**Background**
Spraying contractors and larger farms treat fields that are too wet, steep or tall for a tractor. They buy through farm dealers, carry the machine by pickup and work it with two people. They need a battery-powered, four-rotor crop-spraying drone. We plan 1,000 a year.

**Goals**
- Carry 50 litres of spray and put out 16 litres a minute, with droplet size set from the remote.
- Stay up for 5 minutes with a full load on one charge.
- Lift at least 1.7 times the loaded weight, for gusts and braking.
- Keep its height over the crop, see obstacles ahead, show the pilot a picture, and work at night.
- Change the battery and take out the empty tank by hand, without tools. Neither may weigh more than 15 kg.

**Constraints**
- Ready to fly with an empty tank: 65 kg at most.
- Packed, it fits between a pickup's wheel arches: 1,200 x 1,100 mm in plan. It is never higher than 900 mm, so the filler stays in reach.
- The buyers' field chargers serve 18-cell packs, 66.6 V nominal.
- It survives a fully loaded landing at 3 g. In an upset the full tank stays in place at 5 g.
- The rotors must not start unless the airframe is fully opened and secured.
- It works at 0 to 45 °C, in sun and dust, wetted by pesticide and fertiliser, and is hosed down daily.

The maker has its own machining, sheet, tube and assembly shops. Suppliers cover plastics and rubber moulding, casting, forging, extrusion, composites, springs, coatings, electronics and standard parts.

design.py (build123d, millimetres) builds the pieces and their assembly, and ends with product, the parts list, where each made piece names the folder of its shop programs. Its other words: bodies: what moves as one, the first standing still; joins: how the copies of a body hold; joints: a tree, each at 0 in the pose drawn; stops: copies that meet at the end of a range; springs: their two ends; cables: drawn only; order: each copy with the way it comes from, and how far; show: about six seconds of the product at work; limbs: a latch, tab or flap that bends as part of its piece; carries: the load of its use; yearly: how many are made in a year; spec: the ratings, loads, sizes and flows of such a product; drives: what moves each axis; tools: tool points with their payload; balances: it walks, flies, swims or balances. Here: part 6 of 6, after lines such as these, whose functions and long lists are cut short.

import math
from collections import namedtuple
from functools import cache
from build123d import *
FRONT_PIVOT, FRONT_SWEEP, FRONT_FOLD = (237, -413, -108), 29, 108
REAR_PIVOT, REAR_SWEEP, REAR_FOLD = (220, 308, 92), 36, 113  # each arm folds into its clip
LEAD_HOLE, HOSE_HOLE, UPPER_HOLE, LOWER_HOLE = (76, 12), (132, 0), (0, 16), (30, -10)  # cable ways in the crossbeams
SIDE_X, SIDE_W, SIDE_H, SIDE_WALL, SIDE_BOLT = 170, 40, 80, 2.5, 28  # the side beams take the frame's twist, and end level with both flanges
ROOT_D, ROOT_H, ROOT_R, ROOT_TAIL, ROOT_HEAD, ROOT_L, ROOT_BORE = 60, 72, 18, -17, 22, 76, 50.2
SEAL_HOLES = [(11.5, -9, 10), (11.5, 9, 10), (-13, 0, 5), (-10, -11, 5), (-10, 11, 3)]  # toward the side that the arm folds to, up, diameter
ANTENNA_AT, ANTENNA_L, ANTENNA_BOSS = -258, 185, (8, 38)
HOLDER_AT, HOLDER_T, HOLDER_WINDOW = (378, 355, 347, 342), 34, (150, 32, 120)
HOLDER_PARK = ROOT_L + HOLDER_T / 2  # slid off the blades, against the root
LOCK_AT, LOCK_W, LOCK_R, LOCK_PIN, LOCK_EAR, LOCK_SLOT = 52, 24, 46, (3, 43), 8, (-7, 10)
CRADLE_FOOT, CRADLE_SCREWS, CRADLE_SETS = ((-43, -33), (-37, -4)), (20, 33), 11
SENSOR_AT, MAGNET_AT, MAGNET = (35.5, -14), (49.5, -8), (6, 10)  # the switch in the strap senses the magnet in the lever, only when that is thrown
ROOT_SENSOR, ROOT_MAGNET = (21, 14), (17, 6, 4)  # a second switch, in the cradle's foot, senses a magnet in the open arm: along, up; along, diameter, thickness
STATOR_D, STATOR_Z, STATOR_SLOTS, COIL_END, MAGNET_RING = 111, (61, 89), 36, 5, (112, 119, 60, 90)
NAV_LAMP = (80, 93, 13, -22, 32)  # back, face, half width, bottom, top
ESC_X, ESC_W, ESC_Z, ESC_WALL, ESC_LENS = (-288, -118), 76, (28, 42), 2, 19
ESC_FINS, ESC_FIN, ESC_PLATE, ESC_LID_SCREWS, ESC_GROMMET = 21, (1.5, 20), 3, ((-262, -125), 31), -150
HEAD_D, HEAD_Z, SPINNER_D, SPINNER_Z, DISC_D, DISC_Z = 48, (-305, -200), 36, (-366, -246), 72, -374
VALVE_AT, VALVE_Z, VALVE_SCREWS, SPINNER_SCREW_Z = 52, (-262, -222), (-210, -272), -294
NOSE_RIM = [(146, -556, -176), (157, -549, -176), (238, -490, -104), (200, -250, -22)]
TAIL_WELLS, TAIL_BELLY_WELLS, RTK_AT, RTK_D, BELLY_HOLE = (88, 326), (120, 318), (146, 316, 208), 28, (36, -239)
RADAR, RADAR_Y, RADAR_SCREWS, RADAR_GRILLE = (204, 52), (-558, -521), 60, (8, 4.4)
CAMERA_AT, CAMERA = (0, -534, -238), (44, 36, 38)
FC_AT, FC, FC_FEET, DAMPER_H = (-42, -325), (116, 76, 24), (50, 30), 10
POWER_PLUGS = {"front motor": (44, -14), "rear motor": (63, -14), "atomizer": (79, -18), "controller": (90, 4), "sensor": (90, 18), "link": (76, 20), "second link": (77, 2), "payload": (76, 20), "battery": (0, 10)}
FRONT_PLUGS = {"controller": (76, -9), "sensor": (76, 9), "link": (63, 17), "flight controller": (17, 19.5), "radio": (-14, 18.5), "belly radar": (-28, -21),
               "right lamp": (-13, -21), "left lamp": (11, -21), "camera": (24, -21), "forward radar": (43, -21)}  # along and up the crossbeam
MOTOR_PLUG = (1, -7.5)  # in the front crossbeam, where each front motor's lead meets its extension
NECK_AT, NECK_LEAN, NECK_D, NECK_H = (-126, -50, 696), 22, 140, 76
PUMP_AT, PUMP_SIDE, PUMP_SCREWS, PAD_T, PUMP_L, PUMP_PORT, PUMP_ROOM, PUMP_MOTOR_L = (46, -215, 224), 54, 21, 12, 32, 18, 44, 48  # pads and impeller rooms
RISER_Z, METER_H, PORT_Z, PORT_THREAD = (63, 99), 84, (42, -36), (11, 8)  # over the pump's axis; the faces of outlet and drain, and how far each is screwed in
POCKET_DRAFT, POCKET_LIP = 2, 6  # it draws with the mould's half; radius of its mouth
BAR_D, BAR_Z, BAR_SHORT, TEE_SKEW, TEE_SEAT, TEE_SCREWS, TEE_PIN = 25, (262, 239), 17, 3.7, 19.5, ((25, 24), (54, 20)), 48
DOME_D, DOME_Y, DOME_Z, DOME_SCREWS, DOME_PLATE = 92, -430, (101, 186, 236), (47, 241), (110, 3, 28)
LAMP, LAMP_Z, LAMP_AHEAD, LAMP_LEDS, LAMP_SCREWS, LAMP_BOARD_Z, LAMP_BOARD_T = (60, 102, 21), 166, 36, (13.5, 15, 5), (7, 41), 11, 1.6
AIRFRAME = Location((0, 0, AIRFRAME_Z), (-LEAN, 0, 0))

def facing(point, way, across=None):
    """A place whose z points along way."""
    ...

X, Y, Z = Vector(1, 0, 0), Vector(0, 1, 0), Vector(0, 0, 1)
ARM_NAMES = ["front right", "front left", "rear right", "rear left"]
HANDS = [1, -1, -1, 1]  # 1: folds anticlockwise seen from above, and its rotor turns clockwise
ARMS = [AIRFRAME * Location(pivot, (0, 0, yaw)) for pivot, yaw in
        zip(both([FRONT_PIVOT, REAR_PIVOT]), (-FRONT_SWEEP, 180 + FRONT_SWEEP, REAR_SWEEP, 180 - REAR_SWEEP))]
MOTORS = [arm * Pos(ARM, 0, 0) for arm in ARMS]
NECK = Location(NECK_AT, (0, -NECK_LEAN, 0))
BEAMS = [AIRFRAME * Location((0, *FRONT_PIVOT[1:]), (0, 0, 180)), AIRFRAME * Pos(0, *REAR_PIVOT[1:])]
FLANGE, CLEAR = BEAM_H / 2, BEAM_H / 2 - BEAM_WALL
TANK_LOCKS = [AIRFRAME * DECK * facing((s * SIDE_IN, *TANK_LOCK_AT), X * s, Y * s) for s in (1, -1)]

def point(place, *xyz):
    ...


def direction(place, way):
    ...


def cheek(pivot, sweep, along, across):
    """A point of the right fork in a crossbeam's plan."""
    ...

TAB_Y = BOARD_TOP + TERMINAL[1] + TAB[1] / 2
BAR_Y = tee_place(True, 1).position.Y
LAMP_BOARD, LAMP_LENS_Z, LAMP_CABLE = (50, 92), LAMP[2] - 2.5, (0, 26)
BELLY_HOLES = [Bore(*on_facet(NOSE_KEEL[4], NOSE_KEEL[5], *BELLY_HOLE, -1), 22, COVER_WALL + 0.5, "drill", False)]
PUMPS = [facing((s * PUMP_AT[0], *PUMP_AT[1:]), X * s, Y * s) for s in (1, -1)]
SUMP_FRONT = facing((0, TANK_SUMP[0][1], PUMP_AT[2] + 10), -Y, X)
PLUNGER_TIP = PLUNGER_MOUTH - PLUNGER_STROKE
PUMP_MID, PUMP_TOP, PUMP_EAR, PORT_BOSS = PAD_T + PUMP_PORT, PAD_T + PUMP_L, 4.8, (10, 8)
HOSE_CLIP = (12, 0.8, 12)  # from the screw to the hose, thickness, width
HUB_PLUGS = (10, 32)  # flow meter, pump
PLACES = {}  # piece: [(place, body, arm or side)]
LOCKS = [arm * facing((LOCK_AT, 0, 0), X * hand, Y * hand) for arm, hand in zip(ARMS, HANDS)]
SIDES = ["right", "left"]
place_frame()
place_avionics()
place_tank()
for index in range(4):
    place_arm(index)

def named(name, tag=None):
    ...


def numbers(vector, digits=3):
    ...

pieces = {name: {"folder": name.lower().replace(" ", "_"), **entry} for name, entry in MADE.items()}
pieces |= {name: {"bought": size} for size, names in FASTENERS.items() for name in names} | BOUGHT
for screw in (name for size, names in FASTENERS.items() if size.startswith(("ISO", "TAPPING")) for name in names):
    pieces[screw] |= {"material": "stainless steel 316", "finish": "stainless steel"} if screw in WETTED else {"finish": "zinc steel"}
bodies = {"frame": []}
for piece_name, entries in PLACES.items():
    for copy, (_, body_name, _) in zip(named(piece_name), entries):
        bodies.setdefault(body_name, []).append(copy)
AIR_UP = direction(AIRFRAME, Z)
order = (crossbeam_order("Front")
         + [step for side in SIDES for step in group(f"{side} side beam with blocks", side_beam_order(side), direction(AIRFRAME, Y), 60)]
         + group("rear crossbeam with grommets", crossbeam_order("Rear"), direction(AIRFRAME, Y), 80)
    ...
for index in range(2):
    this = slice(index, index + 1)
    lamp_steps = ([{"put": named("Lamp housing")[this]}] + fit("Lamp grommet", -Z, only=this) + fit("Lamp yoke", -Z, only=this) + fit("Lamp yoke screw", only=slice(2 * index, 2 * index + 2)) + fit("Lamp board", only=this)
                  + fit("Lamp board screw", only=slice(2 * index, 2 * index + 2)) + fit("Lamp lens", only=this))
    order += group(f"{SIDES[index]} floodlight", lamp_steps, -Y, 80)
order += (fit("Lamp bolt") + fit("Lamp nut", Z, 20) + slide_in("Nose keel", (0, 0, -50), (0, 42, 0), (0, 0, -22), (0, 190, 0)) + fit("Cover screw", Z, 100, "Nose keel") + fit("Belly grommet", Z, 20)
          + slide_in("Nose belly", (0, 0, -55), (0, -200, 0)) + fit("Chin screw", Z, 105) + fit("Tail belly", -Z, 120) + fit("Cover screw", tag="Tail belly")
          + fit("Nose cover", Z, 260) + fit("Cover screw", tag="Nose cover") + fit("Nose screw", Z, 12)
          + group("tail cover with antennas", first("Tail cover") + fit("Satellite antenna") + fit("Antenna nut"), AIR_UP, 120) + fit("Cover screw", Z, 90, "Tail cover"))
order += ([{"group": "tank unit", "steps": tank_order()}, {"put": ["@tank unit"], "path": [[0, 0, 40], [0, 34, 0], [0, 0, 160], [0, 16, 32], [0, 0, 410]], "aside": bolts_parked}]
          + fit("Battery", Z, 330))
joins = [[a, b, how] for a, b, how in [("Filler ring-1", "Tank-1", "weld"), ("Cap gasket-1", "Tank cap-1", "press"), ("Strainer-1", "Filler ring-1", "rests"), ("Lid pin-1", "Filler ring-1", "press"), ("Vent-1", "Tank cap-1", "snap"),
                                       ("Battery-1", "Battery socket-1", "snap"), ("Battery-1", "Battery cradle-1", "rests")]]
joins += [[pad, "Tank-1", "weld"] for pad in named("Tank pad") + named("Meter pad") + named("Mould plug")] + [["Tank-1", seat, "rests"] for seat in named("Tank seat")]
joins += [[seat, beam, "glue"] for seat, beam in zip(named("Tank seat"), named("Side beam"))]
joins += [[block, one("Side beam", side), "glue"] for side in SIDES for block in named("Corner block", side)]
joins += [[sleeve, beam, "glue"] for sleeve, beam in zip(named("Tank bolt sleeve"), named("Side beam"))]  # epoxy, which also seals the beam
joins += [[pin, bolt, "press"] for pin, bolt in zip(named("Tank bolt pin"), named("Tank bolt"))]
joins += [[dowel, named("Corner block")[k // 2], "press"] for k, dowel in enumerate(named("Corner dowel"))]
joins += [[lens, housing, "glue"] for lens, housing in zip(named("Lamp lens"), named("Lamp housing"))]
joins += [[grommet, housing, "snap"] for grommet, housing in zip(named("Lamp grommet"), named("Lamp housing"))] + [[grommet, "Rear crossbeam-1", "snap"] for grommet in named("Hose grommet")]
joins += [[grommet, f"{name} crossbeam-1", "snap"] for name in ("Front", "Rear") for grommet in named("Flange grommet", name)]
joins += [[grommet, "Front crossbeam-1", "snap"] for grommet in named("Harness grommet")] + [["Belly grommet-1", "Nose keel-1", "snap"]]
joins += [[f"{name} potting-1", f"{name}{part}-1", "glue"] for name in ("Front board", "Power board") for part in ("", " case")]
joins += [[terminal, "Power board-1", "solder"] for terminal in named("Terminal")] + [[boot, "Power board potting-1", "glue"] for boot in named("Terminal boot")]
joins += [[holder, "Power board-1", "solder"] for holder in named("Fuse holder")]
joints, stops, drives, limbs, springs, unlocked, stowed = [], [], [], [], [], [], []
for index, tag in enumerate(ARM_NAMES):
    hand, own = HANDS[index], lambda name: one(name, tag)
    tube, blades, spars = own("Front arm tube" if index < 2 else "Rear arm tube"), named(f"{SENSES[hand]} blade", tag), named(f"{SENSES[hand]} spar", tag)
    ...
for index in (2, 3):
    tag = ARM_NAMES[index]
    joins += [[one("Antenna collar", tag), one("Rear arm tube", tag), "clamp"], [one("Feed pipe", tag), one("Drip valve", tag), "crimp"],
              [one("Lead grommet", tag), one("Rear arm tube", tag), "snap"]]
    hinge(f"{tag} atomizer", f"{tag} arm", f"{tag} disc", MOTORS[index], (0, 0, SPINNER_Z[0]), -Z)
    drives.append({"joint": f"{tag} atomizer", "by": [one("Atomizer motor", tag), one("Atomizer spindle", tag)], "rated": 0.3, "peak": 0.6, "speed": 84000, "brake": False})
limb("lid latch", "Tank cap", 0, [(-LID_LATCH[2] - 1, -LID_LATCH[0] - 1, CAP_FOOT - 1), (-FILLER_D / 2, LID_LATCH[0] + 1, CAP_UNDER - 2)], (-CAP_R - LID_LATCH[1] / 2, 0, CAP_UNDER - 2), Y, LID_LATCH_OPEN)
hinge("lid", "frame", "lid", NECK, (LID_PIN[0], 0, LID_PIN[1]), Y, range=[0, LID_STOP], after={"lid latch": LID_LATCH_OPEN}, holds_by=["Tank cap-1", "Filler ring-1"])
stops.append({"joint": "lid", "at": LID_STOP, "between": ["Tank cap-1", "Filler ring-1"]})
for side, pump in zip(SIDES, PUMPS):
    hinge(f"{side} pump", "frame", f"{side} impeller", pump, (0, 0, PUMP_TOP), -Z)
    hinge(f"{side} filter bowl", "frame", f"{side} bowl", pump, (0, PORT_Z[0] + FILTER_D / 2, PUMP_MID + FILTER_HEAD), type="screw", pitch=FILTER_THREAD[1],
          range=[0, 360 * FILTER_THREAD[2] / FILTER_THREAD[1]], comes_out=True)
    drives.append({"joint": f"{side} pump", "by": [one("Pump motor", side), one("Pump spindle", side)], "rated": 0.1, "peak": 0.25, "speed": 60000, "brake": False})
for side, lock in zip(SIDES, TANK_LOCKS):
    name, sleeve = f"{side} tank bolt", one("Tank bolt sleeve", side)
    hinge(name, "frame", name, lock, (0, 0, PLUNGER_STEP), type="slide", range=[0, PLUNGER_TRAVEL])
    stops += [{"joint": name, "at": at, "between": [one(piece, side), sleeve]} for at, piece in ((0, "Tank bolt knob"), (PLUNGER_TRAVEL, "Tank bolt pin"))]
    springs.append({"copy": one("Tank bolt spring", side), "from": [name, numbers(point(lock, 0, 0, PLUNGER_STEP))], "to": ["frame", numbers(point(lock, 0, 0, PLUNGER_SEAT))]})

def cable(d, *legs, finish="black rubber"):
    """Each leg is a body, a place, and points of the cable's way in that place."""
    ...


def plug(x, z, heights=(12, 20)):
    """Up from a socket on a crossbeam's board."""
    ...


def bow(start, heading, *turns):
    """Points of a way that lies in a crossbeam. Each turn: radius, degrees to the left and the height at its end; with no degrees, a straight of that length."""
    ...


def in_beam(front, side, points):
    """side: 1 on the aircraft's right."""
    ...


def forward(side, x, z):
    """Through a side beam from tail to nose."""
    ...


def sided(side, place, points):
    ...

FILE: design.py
def arm_cables(i):
    front, side, body = i < 2, 1 - 2 * (i % 2), f"{ARM_NAMES[i]} arm"
    pivot, sweep = (FRONT_PIVOT, FRONT_SWEEP) if front else (REAR_PIVOT, REAR_SWEEP)
    beam, rear = (lambda *points: in_beam(front, side, points)), (lambda *points: in_beam(False, side, points))
    arm, motor = (lambda *points, place=place: (body, place, [(x, HANDS[i] * y, z) for x, y, z in points]) for place in (ARMS[i], MOTORS[i]))
    seal = lambda k: arm(*((x, *SEAL_HOLES[k][:2]) for x in (ROOT_TAIL + 2, -4, 10, 36)))
    slack = lambda k, *turns, lead=0: bow((*cheek(pivot, sweep, ROOT_TAIL + 2, -SEAL_HOLES[k][0]), SEAL_HOLES[k][1]), 180 + sweep - lead, *turns)[:0:-1]
    g, plugs, hole, lock = ESC_GROMMET, FRONT_PLUGS if front else POWER_PLUGS, pivot[0] - LEAD_HOLE[0], LOCKS[i]
    if front:
        extension = bow((SIDE_X, -27, -5), 90, (37, 0, -4), (40, 60, -4), (45, 0, -4), (43, 120, -14))[::-1]
        found = [cable(10, rear(*plug(*POWER_PLUGS["front motor"], (18, 34)), *extension), forward(side, 0, -5), beam((SIDE_X, -32, -6.5), (SIDE_X, MOTOR_PLUG[0] - 19, MOTOR_PLUG[1])))]
        loop = slack(0, (32, -58, -17), (32, 29, -21.5), (52, 0, -21.5), (36, -270, MOTOR_PLUG[1]))
        supply = beam((SIDE_X, MOTOR_PLUG[0] - 19, MOTOR_PLUG[1]), (SIDE_X, MOTOR_PLUG[0], MOTOR_PLUG[1]), *loop)
        signal = beam(*plug(*plugs["controller"]), *slack(2, (16, -119, 5), (12, 0, 7), (20, 90, 8), (79, 0, 6), (20, 90, -5)))
    else:
        found, supply = [], beam(*plug(*plugs["rear motor"], (18, 30)), *slack(0, (31, -60, -16), (91.5, 0, -26), (31, 130, -14), lead=16))
        signal = beam(*plug(*plugs["controller"]), *slack(2, (16, -126, 7), (10, 0, 9), (20, 90, 10), (45, 0, 29), (20, 90, 13)))
    inner = lambda x, y, along: (x, y, HANDS[i] * (along - LOCK_AT))
    found += [cable(10, supply, seal(0), arm((70, 11, -9.5)), motor((g - 90, 6, -13), (g - 32, 3, -14), (g - 9, 3, -4), (g, 3, 18), (g, 3, 37))),
              cable(5, signal, seal(2), motor((g - 60, -9, 2), (g - 16, -5.5, 3), (g, -5.3, 20), (g, -5.3, 37))),
              cable(3, motor((g + 6, -2.5, 37), (g + 6, -2.5, 24), (g + 20, -4, 14), (-40, -6, 16), (40, -4, 17), (62, 0, 12), (72, 0, 8), (NAV_LAMP[0], 0, 8))),
              cable(2.5, (f"{ARM_NAMES[i]} strap", lock, [inner(*SENSOR_AT, 33), inner(SENSOR_AT[0], SENSOR_AT[1] - 3, 27), inner(34, -30, 26), inner(27, -44, 30), inner(13, -50, 33)]),
                    ("frame", lock, [inner(-4, -46, 28)]), beam((hole + 60, 28, -FLANGE - 2), (hole + 42, 29, -FLANGE - 2), (hole + 12, 29, -FLANGE - 3), (hole + 2, 21, -FLANGE - 7), (hole, 13, -FLANGE - 2), (hole, 12, -36),
                                                                (hole - 8, 12, -32.5), (hole - 30, 8, -30), (112, 2, -24), (96, 8, 0), *plug(*plugs["sensor"])[::-1]))]
    switch = lambda out: (*cheek(pivot, sweep, ROOT_SENSOR[0], out - CRADLE_FOOT[0][0]), HANDS[i] * ROOT_SENSOR[1])
    tip = switch(13)
    found += [cable(2.5, beam(switch(7), tip, (tip[0] - 8, tip[1] - 1, tip[2]), (tip[0] - 14, 46, tip[2]), (tip[0] - 32, 40, 3 + 0.7 * front * tip[2]), (140, 27, 6), (108, 14, 12), *plug(*plugs["sensor"])[::-1]))]
    found += [cable(5.5, motor((ESC_X[1] - 10, y, 38), (ESC_X[1] + 4, y, 38), (-84, y, 43), (-64, y, 48.5), (-52, y, 51), (-46.5, y, STATOR_Z[0] - COIL_END))) for y in (-5.8, 0, 5.8)]
    if front:
        return found
    meter = point(PUMPS[0], 0, RISER_Z[1] - PORT_THREAD[0] + METER_H, PUMP_MID)
    hose = [sided(side, Location(), [tuple(meter), (meter.X, meter.Y, meter.Z + 8), (94, -220, 426), (137, -211, 440), (160, -160, 446), (162, -100, 458), (162, 60, 484)]),
            sided(side, AIRFRAME, [(152, 104, -12), (135, 138, 16), (133, 164, 39)]), ("frame", PLACES["Hose clip"][i % 2][0], [(side * x, HOSE_CLIP[0], 5 + HOSE_CLIP[1]) for x in (14, 6, -6, -12)]),
            sided(side, AIRFRAME, [(135, 235, 82), (132.5, 252, 90.5)]),
            beam(*((HOSE_HOLE[0], y, HOSE_HOLE[1]) for y in (-44, -28)), *slack(1, (30, -100, 18), (29.5, 0, 19), (30, 220, 2), (30, -50, HOSE_HOLE[1]), lead=16)), seal(1), arm((70, 11.5, 9)),
            motor((g - 60, 15, 4), (g + 40, 15, 2), (-30, 5, 6), (30, 0, 8), (53, 0, -1), (62, 0, -24), (62, 0, -56), (VALVE_AT + 2, 0, -150), (VALVE_AT, 0, -200), (VALVE_AT, 0, VALVE_Z[1] + 8))]
    to_nose = lambda x, z, y: [forward(side, x, z), in_beam(True, side, [(SIDE_X + x, -27, z), (SIDE_X + x - 4, y - 20, z + 8), (140, y, 27), (100, y + 2, 30), (36, y + 2, 30), (11, y, 31), (4.5, y, CLEAR), (4.5, y, FLANGE + 3)])]
    return found + [
        cable(10, *hose, finish="white plastic"),
        cable(5, beam(*plug(*plugs["atomizer"]), *slack(3, (16, -126, -12), (8, 0, -13), (18, 90, -14), (60, 0, -14), (20, 90, -17))), seal(3),
              motor((g - 60, -13, -12), (-40, -4, -11), (-12, 0, -7), (0, 0, -17), (0, 0, -25), (0, 0, -41), (0, 0, -48), (5.5, 0, -70), (5.5, 0, -215), (5.5, 0, SPINNER_Z[1]))),
        cable(3, motor((ANTENNA_AT, 0, 9 - ANTENNA_BOSS[1]), (ANTENNA_AT, 0, -21), (ANTENNA_AT - 10, -2, -8), (ANTENNA_AT - 34, -3, 6), (ANTENNA_AT - 80, -10, 10)), arm(*((x, *SEAL_HOLES[4][:2]) for x in (36, 10, -4, ROOT_TAIL + 2))),
              beam(*slack(4, (12, -126, 19), (16, 0, 28), (12, 180, 31))[::-1], (156, 8, 26), (157, -6, 14), (162.5, -27, 9.5)), *to_nose(-5, 9.5, 21), sided(1, AIRFRAME, [(16 + 6 * side, -426, -52), (60 + 8 * side, -398, -48), (82 + 5 * side, -378, -50), (82 + 5 * side, -367, -50)])),
        cable(3, sided(side, AIRFRAME, [(*RTK_AT[:2], RTK_AT[2] - 10), (*RTK_AT[:2], 170)]), beam((hole + 1, 10, FLANGE), (146, 7, 31), (160, -10, 27), (171, -22, 18), (172.5, -32, 10)), *to_nose(5, 9.5, 11),
              sided(1, AIRFRAME, [(4 * side - 4, -420, -52), (FC_AT[0] + 6 + 26 * side, -392, -44), (FC_AT[0] + 26 * side, -378, -43.5), (FC_AT[0] + 26 * side, -368, -43.5)]))]


def body_cables():
    nose, air, floor = (lambda *points: ("frame", BEAMS[0], points)), (lambda *points: ("frame", AIRFRAME, points)), (lambda *points: ("frame", Location(), points))
    at, camera = lambda name: plug(*FRONT_PLUGS[name], (12, 17)), CAMERA_AT[1] + 6 + CAMERA[1] / 2
    belly = AIRFRAME * facing(BELLY_HOLES[0].at, BELLY_HOLES[0].along, X)
    hole = lambda x, y: [(LOWER_HOLE[0] + x, LOWER_HOLE[1] + y, z) for z in (2 - CLEAR, -FLANGE - 3)]
    down = lambda x, y: [nose(*((x - LOWER_HOLE[0], LOWER_HOLE[1] + y, z) for z in (2 - CLEAR, -FLANGE - 4))), ("frame", belly, [(-x, -y, z) for z in (14, -8)])]
    to_front = lambda side, name, x, z: [in_beam(False, side, [*plug(*POWER_PLUGS[name]), (88, 18 + 1.5 * x, 20 - x), (122, 22 + 1.5 * x, 19), (152 + x, 12 + x, z + 3), (SIDE_X + x - 1, -8, z), (SIDE_X + x, -27, z)]), forward(side, x, z)]
    to_board = lambda side, x: in_beam(True, side, [(SIDE_X + x, -27, 4.2), (SIDE_X + x - 3, -6, 5), (150, 14, 12), (120, 22, 17), (80, 18, 18), *plug(*FRONT_PLUGS["link"])[::-1]])
    found = [cable(6, *to_front(1, "link", 0, 4.2), to_board(1, 0)), cable(4, *to_front(-1, "second link", 3.5, 3.5), to_board(-1, 3.5)),
             cable(3, in_beam(False, 1, [(0, TAB_Y, CLEAR), (0, TAB_Y + 3, 31), (0, 10, 25), (0, 13, 15), *plug(*POWER_PLUGS["battery"])[::-1]])),
             cable(6, nose(*at("flight controller"), (9, 11, 22), (0.5, 15, 32), (0, 15, FLANGE)), air((-5, -427, -52), (-26, -408, -44), (FC_AT[0], -382, -43.5), (FC_AT[0], -368, -43.5))),
             cable(4, nose(*at("radio"), (-11, 9, 25), (-6.6, 15, CLEAR - 3), (-6.6, 15, FLANGE + 3)), air((16, -422, -54), (40, -400, -54), (54, -378, -52), (54, -367, -52))),
             cable(4, nose(*at("forward radar"), (38, 1, -28), *hole(4, 4)), air((-31, -415, -166), (-18, -450, -176), (0, -500, -176), (0, RADAR_Y[1], NOSE_RIM[0][2]))),
             cable(4, nose(*at("camera"), (23, 1, -28), *hole(-4, 4)), air((-24, -413, -170), (-12, -450, -210), (0, -490, -230), (0, camera, -232))),
             cable(3, air((-8, camera, -232), (-8, -490, -229), (-19, -450, -208), (-29, -410, -172)), nose(*hole(0, 7)[::-1], (30, 8, -22), (20, 22, 0), (3, 23, 26), (0, 22.5, CLEAR), (0, 22.5, FLANGE + 3)),
                   air((14, -432, -46), (48, -404, -42), (66, -380, -47), (66, -367, -48))),
             cable(4, nose(*at("belly radar"), (-29, 1, -28)), *down(0, 6), floor((27, DOME_Y - 17, 296), (5, DOME_Y - 3, 264), (0, DOME_Y, 248), (0, DOME_Y, DOME_Z[2]))),
             cable(6, *to_front(-1, "payload", -2.5, 4.2), nose((165, -27, 4.2), (158, -8, 5), (138, 8, 4), (104, 22, -2), (74, 31, -12), (34, 34, -12), (-14, 28, -12), (-36, 10, -20), (-36, -4, -28)), *down(-5.5, 1),
                   floor((38, -432, 298), (22, -372, 288), (4, -304, 292), (0, -284, 274)), ("frame", SUMP_FRONT, [(0, 22, PAD_T + 12)]))]
    for side, name, lamp in zip((1, -1), SIDES, PLACES["Lamp housing"]):
        bar = BAR_Z[0] + BAR_D / 2
        found += [cable(3, nose(*at(f"{name} lamp"), (-13 - 7 * side, 4, -30)), *down(5.5, 1 + 2 * side),
                        floor((24 + 12 * side, -458, 302), (20 + 44 * side, BAR_Y, bar + 6), (100 * side, BAR_Y, bar + 3), (140 * side, BAR_Y - 5, bar + 13), (166 * side, BAR_Y - 26, bar + 1), (190 * side, -512, 222)),
                        ("frame", lamp[0], [(*LAMP_CABLE, z) for z in (-9, -2, LAMP_BOARD_Z)])),
                  cable(5, sided(side, SUMP_FRONT, [(HUB_PLUGS[1], y, PAD_T + 12) for y in (22, 30)]), sided(side, Location(), [(50, -280, 278), (90, -268, 262), (114, -254, 230), (115, PUMP_AT[1] - 25, PUMP_AT[2])])),
                  cable(3, sided(side, SUMP_FRONT, [(HUB_PLUGS[0], y, PAD_T + 12) for y in (22, 36)]), sided(side, Location(), [(34, -274, 320), (70, -246, 350), (meter_x := PUMP_AT[0] + PUMP_MID, -238, 352), (meter_x, PUMP_AT[1] - 14.5, 352)]))]
    return found


# Rails
#   66.6 V, 220 A in loaded hover and 540 A for seconds: battery (its management board and electronic switch cut a short circuit) - socket - a 64 mm2 tab
#     and two 300 A terminals a pole - power board. The motor feeds have no fuses, as one that blew would bring the aircraft down.
#   66.6 V behind six time-lag fuses that break 1500 A, in sealed holders that stand out of the power board's potting, under the tail cover: 10 A for each atomizer and for the payload hub,
#     3.15 A for the nose's converters, and 2 A for each of the flight controller's two feeds, which run in different side beams and meet in diodes on the front board.
#   12 V, 3.3 A and 24 V, 1.7 A: converters on the front board. 12 V: the radio and, each behind a resettable fuse, radars, camera and navigation lamps.
#     24 V: the floodlights, through a transistor that the flight controller switches at the pilot's command; they are off until then.
# Drivers and inputs
#   Rotor motors: each has its speed controller (150 A peak), fed with 50 A, 135 at most, by the 2 x 10 AWG silicone leads that such drives come with,
#     from a keyed 160 A socket on the power board; the front ones through an extension. Three 10 AWG phase leads go to the stator.
#     A 5 mm lead brings the navigation lamp's 12 V, the motor CAN bus, on which there is nothing but the four controllers, and a PWM wire of its own, which takes over if the bus fails.
#     To the rear pair the bus runs in the right side beam and the PWM wires in the left. There is no brake, and the rotor's angle is sensed from the phases.
#   The accessory CAN bus serves radars, spray gear and battery; if it is shorted, the aircraft flies home by satellite and barometer. The radio has a serial line of its own.
#   Battery: charge, cell voltages, current and temperature go on the accessory bus by the socket's 3 mm lead.
#   Atomizers: drivers in the motors, 66.6 V, 7.5 A (13 at most) and the accessory bus by a 5 mm lead.
#   Pumps, flow meters and level gauge: the payload hub, 66.6 V, 4 A (11 at most) and the accessory bus by one 6 mm cable from the power board, which unplugs with the tank.
#   Lock switches: two an arm, on one plug, and all eight in series through the boards. The flight controller does not arm until every arm lies in its cradle and every lever is thrown.
#   Camera: video by coax to the radio. Satellite antennas: coax to the flight controller. Link antennas: coax to the radio.
#   There is no stop button: the remote's stop command disarms the speed controllers, and the battery's own button opens its switch.
# Both boards are potted, and every lead ends in a keyed, sealed plug, whose contacts are latched into its housing once the lead is threaded.
# No plug fits a socket of another voltage or bus: 66.6 V has its own families, and of the JWPF plugs 2 ways are switches, 3 ways 24 V, 4 ways 12 V accessories on their bus, 6 ways speed controllers and 8 ways the radio.
# Hose and leads lie in loose bows in the crossbeams, which swing round as the arm folds; the thick ones pass the pivot on the inside of the fold.
cables = [entry for index in range(4) for entry in arm_cables(index)] + body_cables()

show = [{"move": {f"{tag} holder": HOLDER_AT[k] - HOLDER_PARK for k, tag in enumerate(ARM_NAMES)}, "seconds": 1},
        {"move": {f"{tag} blade {k}": 90 for tag in ARM_NAMES for k in (1, 2)}, "seconds": 1},
        {"light": True, "seconds": 0.3},
        {"move": {drive["joint"]: 1440 for drive in drives}, "seconds": 4, "steady": True}]

product = {
    "name": "Crop-spraying quadcopter, 50 litres", "yearly": 1000, "pieces": pieces, "bodies": bodies, "joins": joins, "joints": joints, "stops": stops, "limbs": limbs, "springs": springs, "drives": drives,
    "cables": cables, "order": order, "show": show, "balances": True,
    "tools": [{"on": "Tank-1", "at": [0, -50, 520], "payload_kg": 50}],
    "carries": [{"on": named("Tank seat"), "newtons": 550}],
    # Each terminal carries 110 A in loaded hover and loses 1.8 W in 0.15 milliohm, which warms it to about 70 C on a hot day.
    "spec": {"grams": 49000, "volts": 66.6, "watts": 14700, "hot": {terminal: 70 for terminal in named("Terminal")},
             "loads": [{"on": copy, "newtons": 495, "way": numbers(AIR_UP)} for copy in named("Motor base")[::2]]
             # The bolts hold the full tank down against 5 g.
             + [{"on": copy, "newtons": 1420, "way": numbers(direction(lock, Y)), "at": numbers(point(lock, 0, 0, PLUNGER_TIP + POCKET_LIP))} for copy, lock in zip(named("Tank bolt"), TANK_LOCKS)],
             "flows": [{"of": "water", "bar": 1, "in": numbers(point(NECK, 0, 0, NECK_H - 20)), "out": numbers(point(pump, 0, RISER_Z[1] - PORT_THREAD[0] + METER_H - 4, PUMP_MID)), "bore": 8} for pump in PUMPS]},
}
